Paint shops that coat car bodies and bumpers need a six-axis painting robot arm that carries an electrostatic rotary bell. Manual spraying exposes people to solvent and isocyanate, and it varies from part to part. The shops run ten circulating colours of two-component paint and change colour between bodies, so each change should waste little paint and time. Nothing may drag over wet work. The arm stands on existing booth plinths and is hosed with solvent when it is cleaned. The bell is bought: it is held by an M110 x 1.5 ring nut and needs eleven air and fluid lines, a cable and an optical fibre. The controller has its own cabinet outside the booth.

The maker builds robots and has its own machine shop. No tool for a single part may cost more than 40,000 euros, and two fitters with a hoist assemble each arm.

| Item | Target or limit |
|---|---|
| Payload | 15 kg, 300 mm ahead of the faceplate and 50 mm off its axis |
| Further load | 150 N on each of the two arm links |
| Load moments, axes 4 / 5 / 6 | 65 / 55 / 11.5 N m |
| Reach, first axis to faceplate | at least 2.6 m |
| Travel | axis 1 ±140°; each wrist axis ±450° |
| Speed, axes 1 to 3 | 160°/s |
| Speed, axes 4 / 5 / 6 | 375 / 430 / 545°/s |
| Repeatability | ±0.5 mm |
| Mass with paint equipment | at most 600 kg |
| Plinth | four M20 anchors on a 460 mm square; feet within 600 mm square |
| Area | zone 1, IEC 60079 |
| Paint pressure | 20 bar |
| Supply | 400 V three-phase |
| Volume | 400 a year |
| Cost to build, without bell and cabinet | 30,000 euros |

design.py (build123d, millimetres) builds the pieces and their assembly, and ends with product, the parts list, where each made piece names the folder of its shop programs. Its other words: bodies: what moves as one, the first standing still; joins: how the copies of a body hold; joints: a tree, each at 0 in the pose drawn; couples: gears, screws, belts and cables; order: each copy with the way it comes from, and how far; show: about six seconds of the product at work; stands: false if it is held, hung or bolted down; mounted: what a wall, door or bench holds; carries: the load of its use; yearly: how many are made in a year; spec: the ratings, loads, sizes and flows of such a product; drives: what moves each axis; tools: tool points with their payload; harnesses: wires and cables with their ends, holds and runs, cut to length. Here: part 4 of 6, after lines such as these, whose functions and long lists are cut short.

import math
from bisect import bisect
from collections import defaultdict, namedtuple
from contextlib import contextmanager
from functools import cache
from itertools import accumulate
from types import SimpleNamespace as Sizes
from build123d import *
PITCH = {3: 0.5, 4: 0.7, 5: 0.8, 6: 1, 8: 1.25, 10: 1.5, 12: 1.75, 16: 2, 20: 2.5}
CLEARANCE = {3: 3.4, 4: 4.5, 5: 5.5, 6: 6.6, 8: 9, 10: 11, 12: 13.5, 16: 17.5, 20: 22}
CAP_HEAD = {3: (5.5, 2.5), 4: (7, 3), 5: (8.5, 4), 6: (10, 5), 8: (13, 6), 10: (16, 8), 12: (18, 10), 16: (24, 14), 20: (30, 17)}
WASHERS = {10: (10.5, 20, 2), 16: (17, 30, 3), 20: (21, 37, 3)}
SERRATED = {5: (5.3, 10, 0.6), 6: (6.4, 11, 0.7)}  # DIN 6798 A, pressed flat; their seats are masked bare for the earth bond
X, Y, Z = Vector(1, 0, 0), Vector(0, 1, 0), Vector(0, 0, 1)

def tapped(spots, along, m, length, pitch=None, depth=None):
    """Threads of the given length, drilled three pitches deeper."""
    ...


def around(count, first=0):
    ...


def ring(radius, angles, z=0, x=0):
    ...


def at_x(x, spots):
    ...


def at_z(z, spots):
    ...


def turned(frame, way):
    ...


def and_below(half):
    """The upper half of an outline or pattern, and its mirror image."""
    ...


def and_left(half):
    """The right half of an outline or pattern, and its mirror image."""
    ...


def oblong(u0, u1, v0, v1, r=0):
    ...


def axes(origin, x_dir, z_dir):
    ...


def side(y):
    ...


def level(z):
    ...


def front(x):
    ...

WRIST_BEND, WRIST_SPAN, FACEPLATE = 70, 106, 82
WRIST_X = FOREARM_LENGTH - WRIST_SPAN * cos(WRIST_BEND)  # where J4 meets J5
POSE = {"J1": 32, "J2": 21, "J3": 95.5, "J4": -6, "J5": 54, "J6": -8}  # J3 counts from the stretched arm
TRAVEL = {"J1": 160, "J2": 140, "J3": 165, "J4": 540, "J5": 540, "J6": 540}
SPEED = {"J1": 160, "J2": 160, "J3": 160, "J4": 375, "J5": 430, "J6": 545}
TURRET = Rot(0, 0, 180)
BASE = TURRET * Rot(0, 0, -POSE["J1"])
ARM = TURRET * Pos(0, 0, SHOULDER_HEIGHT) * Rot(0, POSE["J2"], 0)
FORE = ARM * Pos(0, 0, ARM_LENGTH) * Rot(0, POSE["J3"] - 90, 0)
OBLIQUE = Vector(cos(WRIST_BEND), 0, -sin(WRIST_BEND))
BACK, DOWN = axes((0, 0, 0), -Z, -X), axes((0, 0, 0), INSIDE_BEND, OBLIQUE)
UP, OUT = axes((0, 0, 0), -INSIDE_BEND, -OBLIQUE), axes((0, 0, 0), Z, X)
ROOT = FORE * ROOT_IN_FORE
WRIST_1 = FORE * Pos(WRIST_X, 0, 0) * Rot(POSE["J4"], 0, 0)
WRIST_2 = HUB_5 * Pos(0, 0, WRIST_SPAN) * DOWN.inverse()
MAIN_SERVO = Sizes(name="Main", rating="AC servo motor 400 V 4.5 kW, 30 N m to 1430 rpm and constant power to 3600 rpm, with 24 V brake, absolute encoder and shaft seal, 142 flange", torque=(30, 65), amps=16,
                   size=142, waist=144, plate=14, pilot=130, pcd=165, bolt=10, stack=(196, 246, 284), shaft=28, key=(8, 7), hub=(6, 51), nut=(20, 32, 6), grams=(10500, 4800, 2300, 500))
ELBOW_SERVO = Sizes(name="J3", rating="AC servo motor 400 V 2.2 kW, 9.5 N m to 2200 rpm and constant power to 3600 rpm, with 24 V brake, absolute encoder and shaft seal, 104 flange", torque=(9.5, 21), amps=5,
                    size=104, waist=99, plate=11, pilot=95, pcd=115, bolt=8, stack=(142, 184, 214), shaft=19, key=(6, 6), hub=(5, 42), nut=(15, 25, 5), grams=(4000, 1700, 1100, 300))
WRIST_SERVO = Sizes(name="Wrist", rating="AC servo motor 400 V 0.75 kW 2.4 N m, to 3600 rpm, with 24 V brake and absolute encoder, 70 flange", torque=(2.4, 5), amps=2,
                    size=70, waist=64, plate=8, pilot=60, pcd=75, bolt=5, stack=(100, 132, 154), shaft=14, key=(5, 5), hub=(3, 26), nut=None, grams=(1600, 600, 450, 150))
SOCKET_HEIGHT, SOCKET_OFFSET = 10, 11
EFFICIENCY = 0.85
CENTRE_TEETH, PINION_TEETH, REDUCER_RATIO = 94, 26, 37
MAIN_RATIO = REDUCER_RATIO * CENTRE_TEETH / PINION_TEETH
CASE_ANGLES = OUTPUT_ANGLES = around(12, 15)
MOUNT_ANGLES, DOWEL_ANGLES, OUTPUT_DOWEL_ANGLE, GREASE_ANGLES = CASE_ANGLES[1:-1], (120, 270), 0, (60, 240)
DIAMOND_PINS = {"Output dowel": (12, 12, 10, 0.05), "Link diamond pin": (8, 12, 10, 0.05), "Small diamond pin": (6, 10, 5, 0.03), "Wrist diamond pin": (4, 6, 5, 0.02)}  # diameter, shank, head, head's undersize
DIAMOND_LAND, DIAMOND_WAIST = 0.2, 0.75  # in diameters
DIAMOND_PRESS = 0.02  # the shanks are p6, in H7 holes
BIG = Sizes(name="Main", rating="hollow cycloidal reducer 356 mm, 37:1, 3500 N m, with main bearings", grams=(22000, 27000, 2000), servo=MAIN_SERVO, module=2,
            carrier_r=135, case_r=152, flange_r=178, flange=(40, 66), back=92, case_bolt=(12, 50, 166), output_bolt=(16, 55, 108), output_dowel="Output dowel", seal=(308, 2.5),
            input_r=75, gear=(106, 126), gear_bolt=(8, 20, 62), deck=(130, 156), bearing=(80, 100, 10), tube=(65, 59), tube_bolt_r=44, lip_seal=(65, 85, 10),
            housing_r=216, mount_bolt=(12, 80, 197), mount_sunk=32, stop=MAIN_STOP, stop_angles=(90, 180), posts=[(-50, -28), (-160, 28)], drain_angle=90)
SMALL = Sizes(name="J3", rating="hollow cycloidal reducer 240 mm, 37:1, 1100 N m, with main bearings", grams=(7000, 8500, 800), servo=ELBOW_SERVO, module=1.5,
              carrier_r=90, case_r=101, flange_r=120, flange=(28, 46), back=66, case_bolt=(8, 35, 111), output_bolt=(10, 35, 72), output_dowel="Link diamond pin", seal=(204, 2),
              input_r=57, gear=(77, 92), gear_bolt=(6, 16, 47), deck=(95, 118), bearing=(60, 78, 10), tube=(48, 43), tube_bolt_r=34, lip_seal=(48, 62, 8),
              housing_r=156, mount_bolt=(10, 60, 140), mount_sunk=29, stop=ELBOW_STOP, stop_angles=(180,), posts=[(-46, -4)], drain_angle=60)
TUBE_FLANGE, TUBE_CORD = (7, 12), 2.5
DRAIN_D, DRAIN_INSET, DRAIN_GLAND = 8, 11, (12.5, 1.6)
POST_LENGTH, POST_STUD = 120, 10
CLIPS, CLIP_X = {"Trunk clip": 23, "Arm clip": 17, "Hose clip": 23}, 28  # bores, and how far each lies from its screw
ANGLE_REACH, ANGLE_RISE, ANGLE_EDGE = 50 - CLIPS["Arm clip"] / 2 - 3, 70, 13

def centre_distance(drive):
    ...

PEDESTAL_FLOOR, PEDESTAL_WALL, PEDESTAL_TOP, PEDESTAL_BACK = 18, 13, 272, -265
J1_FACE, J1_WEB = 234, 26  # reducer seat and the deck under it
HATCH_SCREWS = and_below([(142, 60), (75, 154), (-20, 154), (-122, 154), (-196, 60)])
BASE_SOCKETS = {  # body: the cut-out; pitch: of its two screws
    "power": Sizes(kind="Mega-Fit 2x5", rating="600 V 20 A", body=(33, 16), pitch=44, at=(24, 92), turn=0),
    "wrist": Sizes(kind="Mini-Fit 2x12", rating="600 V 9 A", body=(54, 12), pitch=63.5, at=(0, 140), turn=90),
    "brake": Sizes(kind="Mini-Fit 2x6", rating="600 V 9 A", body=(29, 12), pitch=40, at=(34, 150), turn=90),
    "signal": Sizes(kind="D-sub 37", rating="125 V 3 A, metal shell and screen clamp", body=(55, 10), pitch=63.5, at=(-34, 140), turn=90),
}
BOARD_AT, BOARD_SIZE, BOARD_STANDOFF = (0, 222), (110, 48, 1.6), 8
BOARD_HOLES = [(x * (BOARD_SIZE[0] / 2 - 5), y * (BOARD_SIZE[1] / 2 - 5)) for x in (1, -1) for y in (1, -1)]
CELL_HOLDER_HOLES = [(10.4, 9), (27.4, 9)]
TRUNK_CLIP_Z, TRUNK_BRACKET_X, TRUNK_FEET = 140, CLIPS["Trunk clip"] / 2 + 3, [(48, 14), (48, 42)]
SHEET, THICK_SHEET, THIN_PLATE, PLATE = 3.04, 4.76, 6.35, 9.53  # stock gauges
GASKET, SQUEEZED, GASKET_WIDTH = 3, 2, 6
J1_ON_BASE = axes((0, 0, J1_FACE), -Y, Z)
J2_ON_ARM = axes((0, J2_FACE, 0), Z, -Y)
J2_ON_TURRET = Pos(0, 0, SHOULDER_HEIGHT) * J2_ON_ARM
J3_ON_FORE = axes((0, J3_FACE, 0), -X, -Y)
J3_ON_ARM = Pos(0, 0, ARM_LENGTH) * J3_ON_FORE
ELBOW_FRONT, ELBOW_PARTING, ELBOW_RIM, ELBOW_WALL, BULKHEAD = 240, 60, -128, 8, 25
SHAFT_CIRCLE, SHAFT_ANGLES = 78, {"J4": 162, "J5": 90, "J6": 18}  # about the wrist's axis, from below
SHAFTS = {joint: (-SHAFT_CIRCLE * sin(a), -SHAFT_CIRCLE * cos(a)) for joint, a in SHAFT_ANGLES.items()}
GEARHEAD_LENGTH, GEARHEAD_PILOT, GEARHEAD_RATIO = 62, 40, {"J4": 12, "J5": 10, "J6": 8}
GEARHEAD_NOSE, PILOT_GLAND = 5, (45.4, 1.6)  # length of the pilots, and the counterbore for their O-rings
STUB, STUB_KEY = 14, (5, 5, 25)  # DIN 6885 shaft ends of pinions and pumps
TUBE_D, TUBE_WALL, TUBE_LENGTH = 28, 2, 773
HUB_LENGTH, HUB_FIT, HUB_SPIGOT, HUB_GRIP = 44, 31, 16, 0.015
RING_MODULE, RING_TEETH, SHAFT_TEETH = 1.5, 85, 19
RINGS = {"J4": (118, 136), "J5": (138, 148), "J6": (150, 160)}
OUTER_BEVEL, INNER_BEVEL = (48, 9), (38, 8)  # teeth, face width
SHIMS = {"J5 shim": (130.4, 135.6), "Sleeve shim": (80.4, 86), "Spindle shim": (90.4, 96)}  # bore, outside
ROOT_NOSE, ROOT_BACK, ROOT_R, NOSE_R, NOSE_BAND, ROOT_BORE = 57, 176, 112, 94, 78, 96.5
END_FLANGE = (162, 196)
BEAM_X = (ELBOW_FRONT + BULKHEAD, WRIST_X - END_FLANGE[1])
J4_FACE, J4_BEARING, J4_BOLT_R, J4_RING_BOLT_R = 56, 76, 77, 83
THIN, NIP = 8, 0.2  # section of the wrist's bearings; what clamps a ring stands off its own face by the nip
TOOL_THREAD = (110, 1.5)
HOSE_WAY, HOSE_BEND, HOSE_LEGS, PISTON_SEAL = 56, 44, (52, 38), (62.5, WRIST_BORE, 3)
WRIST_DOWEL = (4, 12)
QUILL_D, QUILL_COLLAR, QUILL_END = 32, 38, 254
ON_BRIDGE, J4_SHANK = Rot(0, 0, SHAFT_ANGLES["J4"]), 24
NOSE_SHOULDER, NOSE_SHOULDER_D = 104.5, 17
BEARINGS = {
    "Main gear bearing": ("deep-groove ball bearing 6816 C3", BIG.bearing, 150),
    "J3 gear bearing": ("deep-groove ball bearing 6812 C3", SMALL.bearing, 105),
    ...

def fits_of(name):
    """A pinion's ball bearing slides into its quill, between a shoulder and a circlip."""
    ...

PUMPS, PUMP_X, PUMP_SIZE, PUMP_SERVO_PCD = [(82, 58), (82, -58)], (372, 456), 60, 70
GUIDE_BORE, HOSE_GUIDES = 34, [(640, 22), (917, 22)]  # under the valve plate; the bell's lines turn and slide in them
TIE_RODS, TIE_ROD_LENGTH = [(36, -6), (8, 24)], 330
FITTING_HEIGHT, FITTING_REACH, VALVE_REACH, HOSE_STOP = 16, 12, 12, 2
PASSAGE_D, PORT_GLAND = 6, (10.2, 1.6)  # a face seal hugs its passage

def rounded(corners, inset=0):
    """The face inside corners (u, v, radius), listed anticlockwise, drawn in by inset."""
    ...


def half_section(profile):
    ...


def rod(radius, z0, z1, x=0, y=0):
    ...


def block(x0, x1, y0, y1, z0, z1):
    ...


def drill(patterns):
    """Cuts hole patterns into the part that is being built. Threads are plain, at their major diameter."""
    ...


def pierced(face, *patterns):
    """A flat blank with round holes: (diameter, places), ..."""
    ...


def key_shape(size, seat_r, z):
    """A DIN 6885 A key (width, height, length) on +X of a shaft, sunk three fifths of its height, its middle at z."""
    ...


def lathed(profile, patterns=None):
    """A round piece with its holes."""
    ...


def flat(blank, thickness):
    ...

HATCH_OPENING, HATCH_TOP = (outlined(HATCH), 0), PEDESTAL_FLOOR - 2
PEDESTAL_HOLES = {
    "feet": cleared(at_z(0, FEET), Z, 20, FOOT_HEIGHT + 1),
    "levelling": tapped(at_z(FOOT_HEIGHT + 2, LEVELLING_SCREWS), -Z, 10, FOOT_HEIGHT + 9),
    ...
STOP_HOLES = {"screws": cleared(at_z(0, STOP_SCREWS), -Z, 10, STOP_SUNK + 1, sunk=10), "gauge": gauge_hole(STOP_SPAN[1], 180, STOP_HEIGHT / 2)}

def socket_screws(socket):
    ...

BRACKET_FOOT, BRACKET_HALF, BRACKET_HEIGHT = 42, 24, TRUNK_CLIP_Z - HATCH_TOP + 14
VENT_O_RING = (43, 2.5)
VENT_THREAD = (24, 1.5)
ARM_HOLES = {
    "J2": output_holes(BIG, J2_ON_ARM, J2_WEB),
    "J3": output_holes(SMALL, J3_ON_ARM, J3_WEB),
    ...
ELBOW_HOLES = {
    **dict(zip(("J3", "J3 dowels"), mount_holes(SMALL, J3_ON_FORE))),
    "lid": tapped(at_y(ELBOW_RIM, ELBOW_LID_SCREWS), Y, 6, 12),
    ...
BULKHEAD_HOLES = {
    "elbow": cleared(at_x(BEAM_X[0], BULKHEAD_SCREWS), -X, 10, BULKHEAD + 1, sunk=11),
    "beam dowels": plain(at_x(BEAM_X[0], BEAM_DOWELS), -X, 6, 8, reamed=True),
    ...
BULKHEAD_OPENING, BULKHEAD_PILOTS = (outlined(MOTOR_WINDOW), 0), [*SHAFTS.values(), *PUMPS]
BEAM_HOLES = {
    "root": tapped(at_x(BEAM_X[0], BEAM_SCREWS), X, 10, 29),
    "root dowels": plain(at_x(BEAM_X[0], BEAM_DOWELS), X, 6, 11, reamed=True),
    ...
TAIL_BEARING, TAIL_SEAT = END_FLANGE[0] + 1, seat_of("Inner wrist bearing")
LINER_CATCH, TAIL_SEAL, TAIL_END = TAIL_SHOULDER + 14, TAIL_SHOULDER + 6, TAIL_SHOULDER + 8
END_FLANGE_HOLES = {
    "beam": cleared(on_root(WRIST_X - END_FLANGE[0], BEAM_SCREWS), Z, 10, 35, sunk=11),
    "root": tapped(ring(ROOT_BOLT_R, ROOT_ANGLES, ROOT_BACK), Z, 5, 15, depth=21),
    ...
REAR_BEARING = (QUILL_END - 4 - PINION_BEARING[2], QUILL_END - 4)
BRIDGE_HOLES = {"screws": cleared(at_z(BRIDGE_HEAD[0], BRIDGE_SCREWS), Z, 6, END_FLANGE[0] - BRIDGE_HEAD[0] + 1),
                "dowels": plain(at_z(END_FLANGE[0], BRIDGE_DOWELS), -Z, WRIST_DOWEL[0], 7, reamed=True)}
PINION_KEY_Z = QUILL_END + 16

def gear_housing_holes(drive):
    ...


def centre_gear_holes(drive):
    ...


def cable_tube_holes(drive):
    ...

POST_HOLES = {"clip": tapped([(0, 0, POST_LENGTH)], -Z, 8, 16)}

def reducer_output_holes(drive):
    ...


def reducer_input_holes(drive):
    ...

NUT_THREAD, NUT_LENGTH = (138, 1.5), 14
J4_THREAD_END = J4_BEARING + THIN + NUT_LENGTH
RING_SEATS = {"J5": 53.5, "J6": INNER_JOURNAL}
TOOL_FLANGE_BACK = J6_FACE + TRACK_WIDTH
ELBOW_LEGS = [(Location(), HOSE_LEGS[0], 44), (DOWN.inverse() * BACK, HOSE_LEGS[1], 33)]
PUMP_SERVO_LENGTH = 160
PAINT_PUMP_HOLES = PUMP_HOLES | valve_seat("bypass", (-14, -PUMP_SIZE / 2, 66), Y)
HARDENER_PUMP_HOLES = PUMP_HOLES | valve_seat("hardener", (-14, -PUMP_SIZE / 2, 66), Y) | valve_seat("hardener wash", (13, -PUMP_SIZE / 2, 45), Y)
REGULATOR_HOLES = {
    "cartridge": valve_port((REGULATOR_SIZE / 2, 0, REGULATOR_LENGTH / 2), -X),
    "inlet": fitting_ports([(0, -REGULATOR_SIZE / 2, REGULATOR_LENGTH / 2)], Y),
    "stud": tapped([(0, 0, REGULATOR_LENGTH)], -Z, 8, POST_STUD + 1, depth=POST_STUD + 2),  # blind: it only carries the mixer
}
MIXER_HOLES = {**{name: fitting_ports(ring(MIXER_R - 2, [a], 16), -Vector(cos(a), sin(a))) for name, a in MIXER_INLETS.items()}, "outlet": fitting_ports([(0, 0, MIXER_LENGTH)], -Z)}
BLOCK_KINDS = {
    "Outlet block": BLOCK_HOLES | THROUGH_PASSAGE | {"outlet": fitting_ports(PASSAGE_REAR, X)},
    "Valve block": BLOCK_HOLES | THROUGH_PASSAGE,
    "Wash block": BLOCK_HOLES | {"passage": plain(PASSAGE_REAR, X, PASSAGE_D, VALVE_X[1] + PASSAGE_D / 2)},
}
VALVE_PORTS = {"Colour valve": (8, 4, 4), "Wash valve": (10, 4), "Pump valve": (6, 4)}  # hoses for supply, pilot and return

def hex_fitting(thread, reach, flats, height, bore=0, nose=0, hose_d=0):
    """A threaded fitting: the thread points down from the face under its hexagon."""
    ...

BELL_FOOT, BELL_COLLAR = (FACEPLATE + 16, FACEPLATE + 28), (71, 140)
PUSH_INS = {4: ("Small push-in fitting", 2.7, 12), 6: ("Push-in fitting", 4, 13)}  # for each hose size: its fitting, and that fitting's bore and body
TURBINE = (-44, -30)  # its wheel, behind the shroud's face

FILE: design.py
def make_bell_cup():
    back, face = TURBINE[0] + 0.1, TURBINE[1] - 0.1
    return lathed([(0, back), (20, back), (20, face), (8, face), (8, 54), (17, 54), (32.5, 78), (32.5, 86), (31.5, 86), (14, 66), (0, 66)])


# ---------------------------------------------------------------- board and standard parts


def make_backup_board():
    """Encoder backup cell and purge interlock"""
    w, h, t = BOARD_SIZE
    return flat(pierced(rounded(oblong(-w / 2, w / 2, -h / 2, h / 2)), (3.2, BOARD_HOLES), (3, CELL_HOLDER_HOLES)), t)


def make_screw(kind, m, length):
    head, key = CAP_HEAD[m]
    with BuildPart() as screw:
        if kind == "ISO7380":
            top, key = 0.55 * m, key - 1
            revolve(half_section([(0, -length), (m / 2, -length, 0.5), (m / 2, 0), (0.875 * m, 0), (0.875 * m, 0.1 * m), (0.7 * m, 0.35 * m), (0.42 * m, top), (0, top)]), Axis.Z)
        else:
            top = m
            revolve(half_section([(0, -length), (m / 2, -length, min(0.12 * m, 0.6)), (m / 2, 0), (head / 2, 0), (head / 2, m, 0.1 * m), (0, m)]), Axis.Z)
        with BuildSketch(level(top)):
            RegularPolygon(key / 2, 6, major_radius=False)
        extrude(amount=-0.55 * m if kind == "ISO4762" else -0.35 * m, mode=Mode.SUBTRACT)
    return screw.part


def make_ring(bore, outside, width):
    return lathed([(bore / 2, 0), (outside / 2, 0), (outside / 2, width), (bore / 2, width)])


def make_serrated_washer(m):
    bore, outside, thickness = SERRATED[m]
    with BuildPart() as washer:
        with BuildSketch():
            Circle(outside / 2)
            Circle(bore / 2, mode=Mode.SUBTRACT)
            with PolarLocations(outside / 2, 14):
                Rectangle(2.6, 0.4, mode=Mode.SUBTRACT)
        extrude(amount=thickness)
    return washer.part


def make_race(size, outer):
    """One ring of a bearing; the rolling elements are drawn as a rib of the inner ring."""
    bore, outside, width = size
    middle, rib = (bore + outside) / 4, min(width / 4, (outside - bore) / 10)
    if outer:
        return lathed([(middle + 0.5, 0), (outside / 2, 0, 0.3), (outside / 2, width, 0.3), (middle + 0.5, width), (middle + 0.5, width / 2 + rib - 0.45), (middle + rib + 0.05, width / 2), (middle + 0.5, width / 2 - rib + 0.45)])
    return lathed([(bore / 2, 0, 0.3), (middle - 0.5, 0), (middle - 0.5, width / 2 - rib - 0.5), (middle + rib, width / 2), (middle - 0.5, width / 2 + rib + 0.5), (middle - 0.5, width), (bore / 2, width, 0.3)])


def make_lip_seal(size, wiper=False):
    bore, outside, width = size
    inner, outer = bore / 2, outside / 2
    back = [(inner + 0.7, 0.35 * width), (inner, 0.12 * width), (inner, 0)] if wiper else [(inner + 0.6, 0)]
    return lathed([*back, (outer, 0, 0.3), (outer, width, 0.3), (outer - 1.2, width), (outer - 1.2, 1.2), (inner + 1.8, 1.2), (inner + 1.4, 0.85 * width), (inner, 0.85 * width), (inner, 0.6 * width)])


def make_o_ring(bore, cord):
    with BuildPart() as o_ring:
        Torus((bore + cord) / 2, cord / 2)
    return o_ring.part


def make_circlip(bore, outside, width):
    with BuildPart() as clip:
        add(make_ring(bore, outside, width))
        add(block(0, outside, -bore / 10, bore / 10, 0, width), mode=Mode.SUBTRACT)
    return clip.part


def make_dowel(d, length):
    return lathed([(0, 0), (d / 2, 0, d / 10), (d / 2, length, d / 10), (0, length)])

def make_diamond_pin(d, shank, head, undersize):
    """The shank lies under z = 0; the head is relieved along X, and bears on two lands"""
    r, head_r, lead_in = (d + DIAMOND_PRESS) / 2, (d - undersize) / 2, d / 10
    with BuildPart() as pin:
        revolve(half_section([(0, -shank), (r, -shank, lead_in), (r, 0), (head_r, 0), (head_r, head, lead_in), (0, head)]), Axis.Z)
        with BuildSketch():
            Circle(d)
            Polygon(*and_below(and_left([(DIAMOND_WAIST * r, 0), (DIAMOND_LAND * r, math.sqrt(head_r**2 - (DIAMOND_LAND * r) ** 2)), (0, r + lead_in)])), align=None, mode=Mode.SUBTRACT)
        extrude(amount=head, mode=Mode.SUBTRACT)
    return pin.part


def make_key(size):
    with BuildPart() as key:
        add(key_shape(size, 0, 0))
    return key.part


def make_clip(bore):
    with BuildPart() as clip:
        with BuildSketch(Plane.XZ):
            with Locations((-CLIP_X, bore / 2 + 3)):
                Circle(bore / 2 + 3)
            add(rounded(oblong(-CLIP_X, 10, 0, 3)))
            with Locations((-CLIP_X, bore / 2 + 3)):
                Circle(bore / 2, mode=Mode.SUBTRACT)
        extrude(amount=9, both=True)
        add(rod(CLEARANCE[8] / 2, 0, 3), mode=Mode.SUBTRACT)
    return clip.part


SOCKET_NOSE, SOCKET_FLANGE, SOCKET_TAIL = 7, 6, 18


def base_socket_holes(socket):
    return {"screws": tapped(socket_screws(socket), -Z, 3, SOCKET_FLANGE)}


def make_base_socket(socket):
    """Its flange lies behind the panel."""
    w, h = (size / 2 - 0.3 for size in socket.body)
    with BuildPart() as housing:
        extrude(level(-SOCKET_TAIL) * rounded(oblong(-w, w, -h, h, 1)), SOCKET_TAIL + SOCKET_NOSE, dir=Z)
        extrude(rounded(oblong(-socket.pitch / 2 - 3, socket.pitch / 2 + 3, -h - 2, h + 2, 2)), SOCKET_FLANGE, dir=-Z)
        drill(base_socket_holes(socket))
    return housing.part


def make_nut(m, flats, height, collar=0):
    with BuildPart() as nut:
        with BuildSketch():
            RegularPolygon(flats / 2, 6, major_radius=False)
            Circle(m / 2, mode=Mode.SUBTRACT)
        extrude(amount=height)
        if collar:
            revolve(half_section([(m / 2, height), (0.47 * flats, height), (0.4 * flats, height + collar), (m / 2, height + collar)]), Axis.Z)
    return nut.part


def make_tie_rod():
    return lathed([(0, -TIE_ROD_LENGTH), (2.5, -TIE_ROD_LENGTH, 0.6), (2.5, 0), (0, 0)])


UNION_REACH, UNION_NOSE = 16, 14
STANDOFF_HOLES = {"screw": tapped([(0, 0, BOARD_STANDOFF)], -Z, 3, 5.5, depth=6)}


def make_board_standoff():
    with BuildPart() as standoff:
        add(hex_fitting(3, 6, 5.5, BOARD_STANDOFF))
        drill(STANDOFF_HOLES)
    return standoff.part


# ---------------------------------------------------------------- what is made, and what is bought

SILVER, TURRET_GREY, BASE_GREY, DARK, BRIGHT = "#bcbcb0 paint", "#8f8f88 paint", "#6e7470 paint", "#3c3c38 paint", "aluminium"
CAST_AL, BAR_AL, SHEET_AL, GEAR_STEEL, RUBBER = "aluminium A356", "aluminium 6061-T6", "aluminium 5052-H32", "alloy steel 42CrMo4", "rubber FKM"


def female(patterns):
    return [{"male": False, "d": h.thread, "pitch": h.pitch, "from": spot + h.along * h.seat_depth, "to": spot + h.along * h.length} for h in patterns.values() if h.thread for spot in h.spots]


def thread(male, d, pitch, z0, z1):
    return [{"male": male, "d": d, "pitch": pitch, "from": [0, 0, z0], "to": [0, 0, z1]}]


def made(material, finish, *names, **more):
    return {name: {"folder": name.lower().replace(" ", "_"), "material": material, "finish": finish, **more} for name in names}


def bought(name, finish, grams, material="steel", **more):
    return {"bought": name, "finish": finish, "material": material, "grams": grams, **more}


# The four slim seals of the wrist are turned to size by the seal maker.
SEALS = {"Main tube seal": BIG.lip_seal, "J3 tube seal": SMALL.lip_seal, "J4 seal": (164, 172, 5), "J5 seal": (126, 135, 4.5), "J6 seal": (96, 105, 4.5), "Tail seal": (80, 88, 5)}
WASHED_SEALS = ("J4 seal", "J5 seal", "J6 seal")  # open to esters and ketones
O_RINGS = {"Main reducer O-ring": BIG.seal, "J3 reducer O-ring": SMALL.seal, "Main motor O-ring": (MAIN_SERVO.pilot + 2, 2), "J3 motor O-ring": (ELBOW_SERVO.pilot + 2, 2), "Pilot O-ring": (GEARHEAD_PILOT, 2),
           "Main tube O-ring": (BIG.tube[0], TUBE_CORD), "J3 tube O-ring": (SMALL.tube[0], TUBE_CORD), "Vent O-ring": VENT_O_RING, "Drain O-ring": (DRAIN_D, 2)}
PORT_O_RING = (PASSAGE_D, 2)
GEARHEADS = {joint: f"planetary gearbox 70 mm, {ratio}:1, 44 N m, 3 arc minutes, sealed output shaft with spline DIN 5480 W16x0.8x18" for joint, ratio in GEARHEAD_RATIO.items()}
PUMP_SERVO = "AC servo gear motor 400 V 200 W, 20:1, with encoder and shaft seal, 60 flange"
PAINT_PUMP = "paint metering gear pump 3 cm3 a turn, 20 bar, with relief valve, a valve seat in its flushing bypass, and a sensor port at its outlet"
HARDENER_PUMP = "hardener metering gear pump 1.2 cm3 a turn, 20 bar, with relief valve, two valve seats and then a regulator seat at its inlet, and a sensor port at its outlet"
BELL = "electrostatic rotary bell atomiser with regulated 24 V cascade for 90 kV, air turbine motor, optical speed pick-up, trigger, dump and cup-wash valves, 65 mm cup, 60 degree head"
VALVE = "air-piloted colour change valve M14x1, spring shut, with its seat and an FFKM seal at the tip of its nose, and push-in ports for"
FITTING_THREAD, VALVE_THREAD = thread(True, 10, 1, 0, -FITTING_REACH), thread(True, 14, 1, 0, -VALVE_REACH)

pieces = {
    **made("cast iron", BASE_GREY, "Pedestal"),
    **made(CAST_AL, TURRET_GREY, "Turret", "Turret cover", "Cable box"),
    **made(BAR_AL, TURRET_GREY, "Main gear housing"),
    **made(CAST_AL, SILVER, "Upper arm", "Elbow housing", "Elbow lid", "Wrist root", "Wrist knuckle", "Wrist head"),
    **made("aluminium 6063-T6", SILVER, "Forearm beam"),
    **made(BAR_AL, SILVER, "J3 gear housing", "Bulkhead", "End flange"),
    **made(BAR_AL, BRIGHT, "J5 seal cap", "J6 seal cap", "J4 clamp ring", "Clamp half", "Bell adaptor"),
    **made(BAR_AL, DARK, "Pump shelf"),
    **made(BAR_AL, BRIGHT, "Vent flange", threads=thread(False, *VENT_THREAD, 12, 2)),
    **made(SHEET_AL, "#cbcbc0 paint", "Shoulder cover", "Arm top cover"),
    **made(SHEET_AL, SILVER, "Clamp plate"),
    **made(SHEET_AL, DARK, "Valve plate"),
    **made(SHEET_AL, TURRET_GREY, "Entry plate", "Turret clamp plate", "Bracket plate"),
    **made("stainless steel 304", "stainless steel", "Clamp stand", "Connector panel", "Trunk bracket", "Clip angle"),
    **made("stainless steel 303", "stainless steel", "Tool flange", threads=thread(True, *TOOL_THREAD, FACEPLATE, TOOL_FLANGE_BACK)),
    **made("stainless steel 420", "stainless steel", "J5 seal track", "J6 seal track"),
    **made("mild steel S235", BASE_GREY, "Hatch cover"),
    **made("structural steel S355", DARK, "Hose bracket"),
    **made("mild steel S235", "blackened steel", "Shaft tube", "Main buffer", "J3 buffer"),
    **made("steel DC01", "steel", *SHIMS),
    **made("structural steel S355", "blackened steel", "Shaft hub"),
    **made(GEAR_STEEL, "blackened steel", "Spline hub", "J1 stop", "Main stop pin", "J3 stop pin"),
    **made("case-hardening steel 16MnCr5", "steel", "J4 pinion", "J5 pinion", "J6 pinion"),
    **made("steel C45", "blackened steel", "Main cable tube", "J3 cable tube", "Pinion quill", "Pinion bridge"),
    **made("steel C45", "blackened steel", "J4 lock nut", threads=thread(False, *NUT_THREAD, 0, NUT_LENGTH)),
    **made(GEAR_STEEL, "steel", "Main centre gear", "J3 centre gear", "Main motor pinion", "J3 motor pinion",
           "J5 ring gear", "J6 ring gear", "J5 bevel sleeve", "J6 bevel sleeve", "J5 bevel hub", "Idler input bevel", "Idler output bevel", "J6 bevel spindle"),
    **made(GEAR_STEEL, "steel", "J4 gear hub", threads=thread(True, *NUT_THREAD, J4_THREAD_END, J4_BEARING + THIN + 3.5)),
    **made("foam", "black rubber", "Hatch gasket", "Box gasket", "Entry gasket", "Turret gasket", "Shoulder gasket", "Arm top gasket", "Elbow lid gasket", "Bulkhead gasket"),  # FKM sponge
    **made(BAR_AL, "black anodised aluminium", *BLOCK_KINDS, "Bell manifold"),  # hard-anodised, for solvent-borne paint
    **made("acetal (POM)", "#d9d8b0 plastic", "Coupling guard"),
    **made("PTFE", "white plastic", "Wrist liner", "Main tube liner", "J3 tube liner"),
    **made("PA12", "white plastic", "Hose elbow"),  # vapour-smoothed, which closes its pores
    **made("rubber EPDM", "#c8c8c0 rubber", "Clamp liner"),
    **made("FR4", "green", "Backup board"),
    "Pump servo": bought(PUMP_SERVO, "black paint", 1700),
    "Pump servo shaft": bought(PUMP_SERVO, "steel", 500),
    "Pump coupling": bought("Oldham coupling 30 x 33, 14 mm keyed bores, 15 N m", BRIGHT, 40, "aluminium"),
    "Hardener pump": bought(HARDENER_PUMP, "#2e2e2c paint", 1500, "stainless steel", threads=female(HARDENER_PUMP_HOLES)),
    "Hardener pump shaft": bought(HARDENER_PUMP, "steel", 150, "stainless steel"),
    "Paint pump": bought(PAINT_PUMP, "stainless steel", 1500, "stainless steel", threads=female(PAINT_PUMP_HOLES)),
    "Paint pump shaft": bought(PAINT_PUMP, "steel", 150, "stainless steel"),
    "Regulator body": bought("flushable pump inlet regulator body for an M14x1 cartridge, with positionable M14x1 outlet nipple", "#e4e4de paint", 480, "stainless steel", threads=female(REGULATOR_HOLES) + VALVE_THREAD),
    "Mixer": bought("two-component mixing block with check valves and positionable M8 stud", "#e4e4de paint", 300, "stainless steel", threads=female(MIXER_HOLES) + thread(True, 8, PITCH[8], 0, -POST_STUD)),
    "Pressure sensor": bought("flush-diaphragm pressure sensor M10x1, 0 to 25 bar, 4 to 20 mA, Ex ia", "stainless steel", 40, "stainless steel", threads=FITTING_THREAD),
    "Paint regulator": bought("paint pressure regulator cartridge M14x1, 0 to 10 bar, with locking knob", "#b9b43a plastic", 90, "stainless steel", threads=VALVE_THREAD),
    "Colour valve": bought(f"recirculating {VALVE} 8 mm supply, 4 mm return and 4 mm pilot", "#202022 plastic", 45, "stainless steel", threads=VALVE_THREAD),
    **{name: bought(f"{VALVE} {VALVE_PORTS[name][0]} mm supply and 4 mm pilot", "#202022 plastic", 45, "stainless steel", threads=VALVE_THREAD) for name in ("Wash valve", "Pump valve")},
    "Hose fitting": bought("compression fitting M10x1 for 6 mm hose, with captive seal", "stainless steel", 18, "stainless steel", threads=FITTING_THREAD),
    **{PUSH_INS[d][0]: bought(f"push-in fitting M10x1 for {d} mm hose, 30 bar, with inner hexagon and captive FFKM seal", "stainless steel", 14, "stainless steel", threads=FITTING_THREAD) for d in PUSH_INS},
    "Cascade socket": bought("sealed feed-through M10x1, M8 socket to 8 spring contacts, 30 V 1.5 A", "brass", 14, "brass", threads=FITTING_THREAD),
    "Fibre socket": bought("optical fibre feed-through M10x1 with F-SMA socket", "stainless steel", 14, "stainless steel", threads=FITTING_THREAD),
    "Port O-ring": bought("FFKM O-ring {}x{}, proof against esters and ketones".format(*PORT_O_RING), "black rubber", 0.15, "rubber FFKM"),
    "Piston seal": bought("PTFE-faced rotary piston seal {}x{}x{}".format(*PISTON_SEAL), "black rubber", 5, RUBBER),
    "Bell collar": bought(BELL, "#1d1d20 paint", 900, "aluminium", threads=thread(False, *TOOL_THREAD, BELL_COLLAR[0], FACEPLATE)),
    "Bell body": bought(BELL, "#1d1d20 plastic", 3300, "aluminium"),  # an earthed aluminium foot in an acetal shroud
    "Shaping air ring": bought(BELL, "chrome", 1100, "aluminium"),
    "Bell cup": bought(BELL, "chrome", 180, "titanium"),
    "Grease plug": bought("socket pipe plug DIN 906 M12x1.5", "zinc steel", 7, threads=thread(True, 12, 1.5, -1, -11)),
    "Floor bolt": bought("socket head anchor bolt M20", "blackened steel", 190),  # its shank in the floor is left out
    "Long post": bought(f"hexagon spacer bolt M8 x {POST_LENGTH}, 13 across flats", "zinc steel", 120, threads=thread(True, 8, PITCH[8], 0, -POST_STUD) + female(POST_HOLES)),
    **{name: bought(f"rubber-lined P-clip DIN 3016, {bore} mm", "zinc steel", bore) for name, bore in CLIPS.items()},
    "Hose guide": bought(f"nylon P-clip with rounded edges, {GUIDE_BORE} mm", "black plastic", 9, "PA6"),
    **{f"Base {name} socket": bought(f"{socket.kind} panel socket with crimp contacts, {socket.rating}, in a screw flange", "black plastic", 20, "PA6", threads=female(base_socket_holes(socket)))
       for name, socket in BASE_SOCKETS.items()},
    "Cable gland": bought("Ex cable gland M25x1.5", "#2a4f86 plastic", 30, "PA6", threads=thread(True, 25, 1.5, 0, -9)),
    "Small cable gland": bought("Ex cable gland M20x1.5", "#2a4f86 plastic", 18, "PA6", threads=thread(True, 20, 1.5, 0, -9)),
    "Air gland": bought("Ex cable gland M16x1.5", "#2a4f86 plastic", 12, "PA6", threads=thread(True, 16, 1.5, 0, -9)),
    "Interlock gland": bought("Ex cable gland M12x1.5", "#2a4f86 plastic", 7, "PA6", threads=thread(True, 12, 1.5, 0, -9)),
    "Air union": bought("reducing push-in bulkhead union M16x1.5, 10 mm tube outside, 6 mm inside", "brass", 30, "brass", threads=thread(True, 16, 1.5, 0, -UNION_REACH)),
    "Union nut": bought("thin lock nut M16x1.5", "brass", 6, "brass", threads=thread(False, 16, 1.5, 0, 5)),
    "Relief valve": bought("purge relief valve M24x1.5 with flow switch, 24 V 0.1 A", "stainless steel", 260, "stainless steel", threads=thread(True, *VENT_THREAD, 0, -12)),
    "Pressure switch": bought("purge pressure switch M16x1.5, 50 Pa, 24 V 0.1 A", "white plastic", 60, "PA6", threads=thread(True, 16, 1.5, 0, -22)),
    "Board standoff": bought("hexagon standoff M3 x 8, male and female", "brass", 2, "brass", threads=thread(True, 3, PITCH[3], 0, -6) + female(STANDOFF_HOLES)),
    "Thread cap": bought("nylon blanking screw M12 x 12", "white plastic", 3, "PA6", threads=thread(True, 12, PITCH[12], 0, -12)),
    "Earth stud": bought("earthing bolt M8 x 8 with captive serrated lock washer", "brass", 10, "brass", threads=thread(True, 8, PITCH[8], 0, -8)),
    **{f"Lock nut M{m}": {"bought": f"ISO7040 M{m}", "finish": "zinc steel"} for m in (5, 6)},
    "Tie rod": {"bought": f"ROD M5x{TIE_ROD_LENGTH}", "finish": "stainless steel"},
    "Link dowel": {"bought": "ISO2338 8x24"},
    "Small dowel": {"bought": "ISO2338 6x16"},
    **{name: bought(f"hardened diamond locating pin, shank {d} p6 x {shank}, head {d - undersize:g} x {head}", "steel", grams)
       for (name, (d, shank, head, undersize)), grams in zip(DIAMOND_PINS.items(), (16, 7, 2.8, 0.9))},
    "Wrist dowel": {"bought": "ISO2338 {}x{}".format(*WRIST_DOWEL)},
    "Manifold dowel": {"bought": "ISO2338 4x30"},
    **{f"Washer M{m}": {"bought": f"ISO7089 M{m}", "finish": "blackened steel"} for m in WASHERS},  # 300 HV
    **{f"Serrated washer M{m}": bought(f"serrated lock washer DIN 6798 A {size[0]}", "zinc steel", 0.3, "spring steel") for m, size in SERRATED.items()},
    "Needle bearing": bought("needle roller bearing NK20/16 without inner ring", "steel", 27),  # ring and needles as one
    "Nose bearing": bought("needle roller bearing NK12/12 without inner ring", "steel", 12),
    "Quill circlip": bought("circlip DIN 472, 32 mm", "blackened steel", 2, "spring steel", flexible=True),
    "Stub key": bought("parallel key DIN 6885 A 5x5x25", "steel", 5),
    "Sleeve key": bought("parallel key DIN 6885 A 4x4x9", "steel", 1),
    "Pinion circlip": bought("circlip DIN 471, 15 mm", "blackened steel", 1, "spring steel", flexible=True),
    "Hub circlip": bought("spiral retaining ring for a 126 mm bore", "blackened steel", 14, "spring steel", flexible=True),
    "Sleeve circlip": bought("spiral retaining ring for a 110 mm shaft", "blackened steel", 12, "spring steel", flexible=True),
    "Idler circlip": bought("spiral retaining ring for a 96 mm bore", "blackened steel", 11, "spring steel", flexible=True),
}
for drive in (BIG, SMALL):
    servo, (m, _, height) = drive.servo, drive.servo.nut
    pieces[f"{drive.name} reducer case"] = bought(drive.rating, "blackened steel", drive.grams[0])
    pieces[f"{drive.name} reducer output"] = bought(drive.rating, "steel", drive.grams[1], threads=female(reducer_output_holes(drive)))
    pieces[f"{drive.name} reducer input"] = bought(drive.rating, "steel", drive.grams[2], threads=female(reducer_input_holes(drive)))
    pieces[f"{drive.name} shaft nut"] = bought(f"slotted lock nut DIN 981 M{m}x1", "steel", m, threads=thread(False, m, 1, 0, height))
for servo in (MAIN_SERVO, ELBOW_SERVO, WRIST_SERVO):
    for part, finish, grams in zip(("stator", "rotor", "brake", "encoder"), ("black paint", "steel", "#44464a paint", "#b3261e plastic"), servo.grams):
        pieces[f"{servo.name} {part}"] = bought(servo.rating, finish, grams)
    if servo.nut:
        pieces[f"{servo.name} rotor"]["threads"] = thread(True, servo.nut[0], 1, 1 - servo.hub[1], -servo.hub[1] - servo.nut[2] - 1)
for joint, name in GEARHEADS.items():
    pieces.update({f"{joint} gearhead {part}": bought(name, finish, grams) for part, finish, grams in (("case", BRIGHT, 750), ("output", "steel", 300), ("input", "steel", 100))})
for name, (kind, _, grams) in BEARINGS.items():
    pieces.update({f"{name} {race}": bought(kind, "steel", grams / 2) for race in ("inner", "outer")})
for name, size in SEALS.items():
    kind, material = ("carbon-filled PTFE rotary lip seal with wiper lip", "PTFE") if name in WASHED_SEALS else ("FKM rotary lip seal", RUBBER)
    pieces[name] = bought("{} {}x{}x{}".format(kind, *size), "black rubber", round(size[1] / 6), material)
for name, size in O_RINGS.items():
    pieces[name] = {"bought": "ORING {}x{}".format(*size), "material": RUBBER}


# ---------------------------------------------------------------- where each copy goes, in the order of assembly

places, bodies, joins, joints, couples, drives, order, screw_sizes = defaultdict(list), defaultdict(list), [], [], [], [], [], {}
benches = [order]
FLIP = Rot(180, 0, 0)


def copy_of(name, body, place):
    places[name].append(place)
    bodies[body].append(f"{name}-{len(places[name])}")
    return bodies[body][-1]


def step(copies, frame=None, way=Z, travel=0):
    benches[-1].append({"put": copies, **({"from": turned(frame, way), "travel": travel} if travel else {})})
    return copies


def put(name, body, place, way=Z, travel=0, **joined_to):
    """One copy, which comes from that way in its own frame."""
    new = step([copy_of(name, body, place)], place, way, travel)[0]
    joins.extend([new, other, how] for how, other in joined_to.items())
    return new


@contextmanager
def aside(name, frame, way, travel):
    """What is put inside is built on a bench, and then fitted as one."""
    benches.append([])
    yield
    steps = benches.pop()
    benches[-1].append({"group": name, "steps": steps})
    step([f"@{name}"], frame, way, travel)


def put_all(name, body, frame, spots, along, travel, **joined_to):
    """A copy on each spot, its Z pointing against along."""
    new = step([copy_of(name, body, frame * Plane(spot, z_dir=-along).location) for spot in spots], frame, -along, travel)
    joins.extend([one, other, how] for how, other in joined_to.items() for one in new)
    return new


def screws(m, length, body, frame, spots, along, kind="ISO4762"):
    # Cap screws are class 12.9 and button screws 10.9. All screws and ring nuts go in with threadlocker, which also seals the threads that run through a wall
    name = {"ISO4762": "Cap", "ISO7380": "Button"}[kind] + f" screw M{m}x{length}"
    pieces[name], screw_sizes[name] = {"bought": f"{kind} M{m}x{length}", "finish": "zinc steel"}, (kind, m, length)
    return put_all(name, body, frame, spots, along, length + 4)


def screws_in(holes, m, length, body, frame):
    new = screws(m, length, body, frame, [spot + holes.along * holes.seat_depth for spot in holes.spots], holes.along)
    benches[-1][-1]["travel"] += holes.seat_depth
    return new


def bonded(m, length, frame, spots, along, sunk=0):
    """Screws on serrated washers, which earth the paint equipment on the forearm."""
    put_all(f"Serrated washer M{m}", "forearm", frame, [spot + along * sunk for spot in spots], along, sunk + 4)
    screws(m, length, "forearm", frame, [spot + along * (sunk - SERRATED[m][2]) for spot in spots], along)
    benches[-1][-1]["travel"] += sunk


def bolt_to_reducer(holes, drive, body, frame):
    """Hard washers spread the preload, 100 kN on an M16 and 40 kN on an M10, to under 220 MPa on the casting."""
    m, length, _ = drive.output_bolt
    put_all(f"Washer M{m}", body, frame, [spot + holes.along * holes.seat_depth for spot in holes.spots], holes.along, 8)
    screws_in(holes._replace(seat_depth=holes.seat_depth - WASHERS[m][2]), m, length, body, frame)


def dowels(name, holes, sunk, body, frame, holder):
    # Dowels (m6), keys (h9 in P9) and lip seals grip by their standards' oversize, and are drawn at nominal size
    put_all(name, body, frame, [spot + holes.along * sunk for spot in holes.spots], holes.along, sunk + 4, press=holder)


def diamond_pin(name, holes, partner, body, frame, holder):
    """Pressed into the last of the holes, with its relief toward the pilot or round dowel at partner."""
    spot = holes.spots[-1]
    put(name, body, frame * axes(spot, partner - spot, -holes.along), Z, DIAMOND_PINS[name][1] + 8, press=holder)


def dowel_pair(size, holes, body, frame, holder):
    """A round dowel and a diamond pin."""
    diamond = f"{size} diamond pin"
    dowels(f"{size} dowel", holes._replace(spots=holes.spots[:1]), DIAMOND_PINS[diamond][1], body, frame, holder)
    diamond_pin(diamond, holes, holes.spots[0], body, frame, holder)


def plug_port(holes, body, frame):
    put_all("Grease plug", body, frame, [spot + holes.along * holes.seat_depth for spot in holes.spots], holes.along, 16)


def seal_drain(holes, body, frame):
    put_all("Drain O-ring", body, frame, [holes.spots[0] + holes.along * holes.seat_depth / 2], holes.along, 8)


def bearing(name, place, inner, outer, way, travel, floats=False):
    """inner, outer: the body of each ring, and the copy that it sits on or in."""
    rings = [copy_of(f"{name} {race}", body, place) for race, (body, _) in (("inner", inner), ("outer", outer))]
    joins.extend([race, seat, "press"] for race, (_, seat), fit in zip(rings, (inner, outer), fits_of(name)) if fit > 0 and not floats)
    step(rings, place, way, travel)


def hinge(name, on, moves, frame, axis=Z):
    # Each range is that of its axis alone; the controller also keeps wrist and bell off the turret, the pedestal and the floor
    limits = {"range": [-TRAVEL[name] - POSE[name], TRAVEL[name] - POSE[name]]} if name in TRAVEL else {}
    joints.append({"name": name, "type": "hinge", "on": on, "moves": moves, "at": frame.position, "axis": turned(frame, axis), **limits})


def couple(follows, drive, ratio, between, **more):
    couples.append({"follows": follows, "drive": drive, "ratio": ratio, "between": between, **more})


def put_servo(servo, joint, link, frame, spin, ratio, travel=0, **more):
    parts = [copy_of(f"{servo.name} {part}", link, frame) for part in ("stator", "brake", "encoder")] + [copy_of(f"{servo.name} rotor", f"{joint} rotor", frame * Rot(0, 0, spin))]
    step(parts, frame, Z, travel)
    hinge(f"{joint} rotor", link, f"{joint} rotor", frame)
    rated, peak = (math.floor(torque * ratio * EFFICIENCY) for torque in servo.torque)
    drives.append({"joint": joint, "by": [parts[0], parts[3]], "rated": rated, "peak": peak, "speed": SPEED[joint], "brake": True, **more})
    sockets[joint] = (parts[2], frame * Pos(0, 0, servo.stack[2] + SOCKET_HEIGHT), servo.amps)


def fit_clip(hold, name, body, frame, length=16):
    """A P-clip under its screw; the harness runs along the frame's Y."""
    clips[hold] = (put(name, body, frame, Z, 75 if body == "upper arm" else 20), frame * Pos(-CLIP_X, 0, CLIPS[name] / 2 + 3))
    screws(8, length, body, frame, [(0, 0, 3)], -Z)


sockets, clips = {}, {}
hinge("J1", "base", "turret", TURRET * Pos(0, 0, J1_FACE))
hinge("J2", "turret", "upper arm", ARM, Y)
hinge("J3", "upper arm", "forearm", FORE, Y)
hinge("J4", "forearm", "wrist 1", WRIST_1, X)
hinge("J5", "wrist 1", "wrist 2", WRIST_1, OBLIQUE)
hinge("J6", "wrist 2", "flange", WRIST_2, X)


def fit_drive(joint, drive, link, frame, output_link, output_frame, stop_angle):
    """Reducer, gears, gear housing and motor, built as a unit and bolted, with flange sealant, to the link that carries the motor."""
    name, top, input_body, rotor_body, holes = drive.name, drive.deck[1], f"{joint} input", f"{joint} rotor", gear_housing_holes(drive)
    meshed, motor = frame * Rot(0, 0, 180 / CENTRE_TEETH), frame * Pos(centre_distance(drive), 0, top)
    hinge(input_body, link, input_body, frame)
    with aside(f"{joint} drive", frame, -Z, drive.servo.stack[2] + 40):
        reducer = step([copy_of(f"{name} reducer case", link, frame), copy_of(f"{name} reducer output", output_link, output_frame), copy_of(f"{name} reducer input", input_body, meshed)])
        housing = f"{name} gear housing-{len(places[f'{name} gear housing']) + 1}"
        with aside(f"{joint} centre gear", frame, Z, 12):  # the gear lies on the press's table while it takes its bearing
            gear = put(f"{name} centre gear", input_body, meshed)
            bearing(f"{name} gear bearing", frame * Pos(0, 0, drive.deck[0]), (input_body, gear), (link, housing), Z, 15)
        screws_in(centre_gear_holes(drive)["input"], *drive.gear_bolt[:2], input_body, meshed)
        put(f"{name} reducer O-ring", link, frame * Pos(0, 0, drive.flange[1] - 0.4 * drive.seal[1]), Z, 90)
        put(f"{name} gear housing", link, frame, Z, 90)  # warmed to 70 C, it drops over the bearing without force
        screws(*drive.case_bolt[:2], link, frame, ring(drive.case_bolt[2], CASE_ANGLES, drive.flange[0]), Z)
        put(f"{name} tube seal", link, frame * Pos(0, 0, top) * FLIP, -Z, 15, press=housing)
        put(f"{name} tube O-ring", output_link, output_frame * Pos(0, 0, TUBE_FLANGE[1] + 0.7 * TUBE_CORD), -Z, 20)
        tube = put(f"{name} cable tube", output_link, output_frame, -Z, top + 10)
        screws(5, 12, output_link, output_frame, cable_tube_holes(drive)["flange"].spots, Z)
        put(f"{name} tube liner", output_link, output_frame, -Z, top + 15, snap=tube)
        with aside(f"{joint} motor", frame, Z, 65):
            put_servo(drive.servo, joint, link, motor, 0, MAIN_RATIO)
            pinion = put(f"{name} motor pinion", rotor_body, motor * Pos(0, 0, -top), -Z, 60)
            put(f"{name} shaft nut", rotor_body, motor * Pos(0, 0, -drive.servo.hub[1] - drive.servo.nut[2]), -Z, 12)
            put(f"{name} motor O-ring", link, motor * Pos(0, 0, 0.8), -Z, 65)
        screws(drive.servo.bolt, 25 if drive is SMALL else 30, link, motor, ring(drive.servo.pcd / 2, around(4, 45), drive.servo.plate), -Z)
        for a in GREASE_ANGLES:
            plug_port(holes[f"grease {a}"], link, frame)
        dowel_pair("Link", holes["dowels"], link, frame, housing)
        if joint != "J1":
            post_top = frame * Pos(*drive.posts[0], top + POST_LENGTH)
            put("Long post", link, frame * Pos(*drive.posts[0], top), Z, 15)
            with aside(f"{joint} clip angle", frame, Z, 20):
                put("Clip angle", link, post_top)
                fit_clip(f"{joint} axis", "Arm clip", link, post_top * axes((ANGLE_REACH, 0, ANGLE_RISE), -Y, X), 12)
            screws(8, 16, link, post_top, [(0, 0, THICK_SHEET)], -Z)
        if joint == "J2":
            put("Long post", link, frame * Pos(*drive.posts[1], top), Z, 15)
            fit_clip("turret", "Trunk clip", link, frame * Pos(*drive.posts[1], top + POST_LENGTH) * Rot(0, 0, 90))
    screws_in(holes["mount"], *drive.mount_bolt[:2], link, frame)
    stop = drive.stop
    seat = frame * Rot(0, 0, stop_angle) * Pos(stop.radius, 0, drive.flange[1]) * FLIP
    put(f"{name} stop pin", link, seat, Z, stop.shank[1] + 5, press=housing)
    for a in around(2):
        flat_side = seat * Rot(0, 0, a) * axes((0, stop.flats / 2, stop.centre), X, Y)
        put(f"{name} buffer", link, flat_side, Z, 10)
        screws(*stop.screw, link, flat_side, [(0, 0, stop.floor)], -Z, stop.screw_kind)
    couple(input_body, joint, -REDUCER_RATIO if joint == "J3" else REDUCER_RATIO, [reducer[2], reducer[joint == "J2"]], unit=True)
    couple(rotor_body, input_body, -CENTRE_TEETH / PINION_TEETH, [pinion, gear])


def fit_gasket(name, body, frame, travel=20):
    """The frame lies on the face that has the step, with Z outward."""
    put(name, body, frame * Pos(0, 0, -(SQUEEZED + GASKET) / 2), Z, travel)


def fit_cover(name, gasket, body, frame, spots, thickness, length, kind="ISO7380", travel=20):
    fit_gasket(gasket, body, frame, travel)
    put(name, body, frame, Z, travel)
    screws(6, length, body, frame, at_z(thickness, spots), -Z, kind)


def on_left(y):
    """For flat pieces that lie on a link's left side, with Z outward; X is mirrored."""
    return axes((0, y, 0), -X, Y)


def on_side(y):
    """For flat pieces drawn in the link's X and Z; their Z points to its right."""
    return side(y).location


put("Pedestal", "base", BASE)
diamond_pin(BIG.output_dowel, PEDESTAL_HOLES["dowel"], J1_ON_BASE.position, "base", BASE, "Pedestal-1")
plug_port(PEDESTAL_HOLES["drain port"], "base", BASE)
seal_drain(PEDESTAL_HOLES["drain"], "base", BASE)
put("J1 stop", "base", BASE * Pos(0, 0, PEDESTAL_TOP), Z, 30)
screws_in(STOP_HOLES["screws"], 10, 25, "base", BASE * Pos(0, 0, PEDESTAL_TOP))
with aside("turret", TURRET, Z, 70):
    put("Turret", "turret", TURRET)
    fit_drive("J1", BIG, "turret", TURRET * J1_ON_BASE, "base", BASE * J1_ON_BASE, BIG.stop_angles[0])
    fit_drive("J2", BIG, "turret", TURRET * J2_ON_TURRET, "upper arm", ARM * J2_ON_ARM, BIG.stop_angles[1])
bolt_to_reducer(PEDESTAL_HOLES["output"], BIG, "base", BASE)
put("Hatch gasket", "base", BASE * Pos(0, 0, HATCH_TOP + (SQUEEZED - GASKET) / 2), -Z, 25)
with aside("hatch", BASE, -Z, BRACKET_HEIGHT + 20):  # it stays shut: the wiring is reached through the rear window
    put("Hatch cover", "base", BASE * Pos(0, 0, HATCH_TOP - PLATE))
    put("Trunk bracket", "base", BASE * Pos(TRUNK_BRACKET_X, CLIP_X, HATCH_TOP), Z, 10)
    screws(6, 12, "base", BASE, at_z(HATCH_TOP + THICK_SHEET, TRUNK_FEET), -Z)
screws(6, 20, "base", BASE, at_z(HATCH_TOP - PLATE, HATCH_SCREWS), Z, "ISO7380")
with aside("upper arm", ARM, Y, 70):
    put("Upper arm", "upper arm", ARM)
    for joint, drive, seat in (("J2", BIG, J2_ON_ARM), ("J3", SMALL, J3_ON_ARM)):
        diamond_pin(drive.output_dowel, ARM_HOLES[f"{joint} dowel"], seat.position, "upper arm", ARM, "Upper arm-1")
        plug_port(ARM_HOLES[f"{joint} drain port"], "upper arm", ARM)
        seal_drain(ARM_HOLES[f"{joint} drain"], "upper arm", ARM)
bolt_to_reducer(ARM_HOLES["J2"], BIG, "upper arm", ARM)
with aside("elbow", FORE, -Y, 50):
    put("Elbow housing", "forearm", FORE)
    dowel_pair("Link", ELBOW_HOLES["dowels"], "forearm", FORE, "Elbow housing-1")
    fit_drive("J3", SMALL, "forearm", FORE * J3_ON_FORE, "upper arm", ARM * J3_ON_ARM, SMALL.stop_angles[0])
bolt_to_reducer(ARM_HOLES["J3"], SMALL, "upper arm", ARM)

# Each bevel stands half a pitch off its mate. The three ring gears line up, so that the pinions slide through them.
HUB_4 = WRIST_1 * BACK
SLEEVE_TURN = min((-POSE["J5"] + a for a in around(OUTER_BEVEL[0], 180 / OUTER_BEVEL[0])), key=lambda a: abs(math.remainder(a, 360 / RING_TEETH)))
SLEEVE_5 = HUB_4 * Rot(0, 0, SLEEVE_TURN)
RING_RATIO = RING_TEETH / SHAFT_TEETH
PINIONS = {joint: ROOT * Rot(0, 0, a) * Pos(SHAFT_CIRCLE, 0, 0) * Rot(0, 0, (a + POSE["J4"] - SLEEVE_TURN * (joint == "J5")) * RING_RATIO) for joint, a in SHAFT_ANGLES.items()}
BULKHEAD_BACK = WRIST_X - ELBOW_FRONT


def behind_bulkhead(y, z):
    return FORE * axes((ELBOW_FRONT, y, z), Z, -X)

with aside("forearm", FORE, X, 240):
    put("Forearm beam", "forearm", FORE)
    for name in ("root dowels", "tip dowels"):
        dowel_pair("Small", BEAM_HOLES[name], "forearm", FORE, "Forearm beam-1")
    with aside("end flange", FORE, X, BEAM_X[1] - ELBOW_FRONT + 10):
        put("End flange", "forearm", ROOT)
        put("Tail seal", "forearm", ROOT * Pos(0, 0, TAIL_SEAL) * FLIP, Z, 20, press="End flange-1")
        bearing("Inner wrist bearing", ROOT * Pos(0, 0, TAIL_BEARING), ("J6 sleeve", "J6 bevel sleeve-1"), ("forearm", "End flange-1"), -Z, 15)
        put("Wrist liner", "forearm", ROOT, Z, 165, snap="End flange-1")
        for joint, frame in PINIONS.items():
            shaft, pinion, start = f"{joint} shaft", f"{joint} pinion-1", QUILL_END + 1
            hinge(shaft, "forearm", shaft, frame * Pos(0, 0, REAR_BEARING[0]))
            quill = put("Pinion quill", "forearm", frame, Z, 40, press="End flange-1")
            if joint != "J4":
                put("Needle bearing", "forearm", frame * Pos(0, 0, END_FLANGE[0]), -Z, 20, press=quill)
            bearing("Pinion bearing", frame * Pos(0, 0, REAR_BEARING[0]), (shaft, pinion), ("forearm", quill), Z, 18)
            put("Quill circlip", "forearm", frame * Pos(0, 0, REAR_BEARING[1]), Z, 8, snap=quill)
            put(f"{joint} pinion", shaft, frame, -Z, 130)
            put("Pinion circlip", shaft, frame * Pos(0, 0, REAR_BEARING[1]), Z, 40, snap=pinion)
            put("Stub key", shaft, frame * Pos(STUB / 2, 0, PINION_KEY_Z), X, 8, press=pinion)
            with aside(f"{joint} drive shaft", frame, Z, 35):  # TIG all round in a jig, then straightened to 0.1 and reamed
                tube = put("Shaft tube", shaft, frame * Pos(0, 0, start + HUB_LENGTH))
                put("Shaft hub", shaft, frame * Pos(0, 0, start), -Z, HUB_SPIGOT + 5, weld=tube, press=pinion)
                put("Spline hub", shaft, frame * Pos(0, 0, start + 2 * HUB_LENGTH + TUBE_LENGTH) * FLIP, -Z, HUB_SPIGOT + 5, weld=tube)
    screws_in(END_FLANGE_HOLES["beam"], 10, 50, "forearm", ROOT)
    diamond_pin("Small diamond pin", END_FLANGE_HOLES["root dowel"], Z * ROOT_BACK, "forearm", ROOT, "End flange-1")
    dowel_pair("Wrist", END_FLANGE_HOLES["bridge dowels"], "forearm", ROOT, "End flange-1")
    with aside("pinion bridge", ROOT, -Z, 65):
        bridge = put("Pinion bridge", "forearm", ROOT * ON_BRIDGE)
        put("Nose bearing", "forearm", PINIONS["J4"] * Pos(0, 0, NOSE_SHOULDER), Z, 62, press=bridge)
    screws_in(BRIDGE_HOLES["screws"], 6, 70, "forearm", ROOT * ON_BRIDGE)
    plug_port(END_FLANGE_HOLES["grease"], "forearm", ROOT)
    put("Bulkhead", "forearm", FORE, -X, 30)  # both ends of the beam are bedded in flange sealant
    screws_in(BULKHEAD_HOLES["beam"], 10, 40, "forearm", FORE)
    put("Bulkhead gasket", "forearm", FORE * front(ELBOW_FRONT + (SQUEEZED - GASKET) / 2).location, -Z, 10)
    put_all("Pilot O-ring", "forearm", FORE, at_x(ELBOW_FRONT + PILOT_GLAND[1] / 2, BULKHEAD_PILOTS), X, 8)
    for joint, spot in SHAFTS.items():
        frame = behind_bulkhead(*spot)
        gearhead = step([copy_of(f"{joint} gearhead case", "forearm", frame), copy_of(f"{joint} gearhead output", f"{joint} shaft", PINIONS[joint] * Pos(0, 0, BULKHEAD_BACK)),
                         copy_of(f"{joint} gearhead input", f"{joint} rotor", frame)], frame, Z, 40)
        dragged = {"J5": {"with": "J4"}, "J6": {"with": "J5"}}.get(joint, {})  # the J6 motor turns with J4 as well
        put_servo(WRIST_SERVO, joint, "forearm", frame * Pos(0, 0, GEARHEAD_LENGTH), 0, GEARHEAD_RATIO[joint] * RING_RATIO, 30, **dragged)
        screws(5, 80, "forearm", frame, ring(WRIST_SERVO.pcd / 2, around(4, 45), GEARHEAD_LENGTH + WRIST_SERVO.plate), -Z)
        couple(f"{joint} rotor", f"{joint} shaft", GEARHEAD_RATIO[joint], gearhead[:0:-1], unit=True)
    for k, spot in enumerate(PUMPS, 1):
        frame, body = behind_bulkhead(*spot), f"pump {k}"
        servo = step([copy_of("Pump servo", "forearm", frame), copy_of("Pump servo shaft", body, frame * Rot(0, 0, 90))], frame, Z, 52)
        screws(5, 16, "forearm", frame, ring(PUMP_SERVO_PCD / 2, around(4, 45), 6), -Z)
        hinge(body, "forearm", body, frame)
        drives.append({"joint": body, "by": servo, "rated": 10, "peak": 30, "speed": 900})
        sockets[f"P{k}"] = (servo[0], frame * Pos(0, 0, PUMP_SERVO_LENGTH + SOCKET_HEIGHT), 1)
screws_in(BULKHEAD_HOLES["elbow"], 10, 30, "forearm", FORE)


def put_hose_elbow(body, frame):
    put("Hose elbow", body, frame)
    for leg, length, seal in ELBOW_LEGS:
        put("Piston seal", body, frame * leg * Pos(0, 0, seal), Z, length - seal + 3)


def put_sleeve_key(joint, frame):
    put("Sleeve key", f"{joint} sleeve", frame * Pos(RING_SEATS[joint], 0, sum(RINGS[joint]) / 2), X, 10, press=f"{joint} bevel sleeve-1")


IDLER_UP = WRIST_2 * UP
hinge("J5 sleeve", "wrist 1", "J5 sleeve", HUB_4 * Pos(0, 0, J4_FACE))
hinge("J6 sleeve", "J5 sleeve", "J6 sleeve", HUB_4 * Pos(0, 0, J4_FACE))
hinge("J6 idler", "wrist 2", "J6 idler", IDLER_UP * Pos(0, 0, WRIST_SPAN / 2))
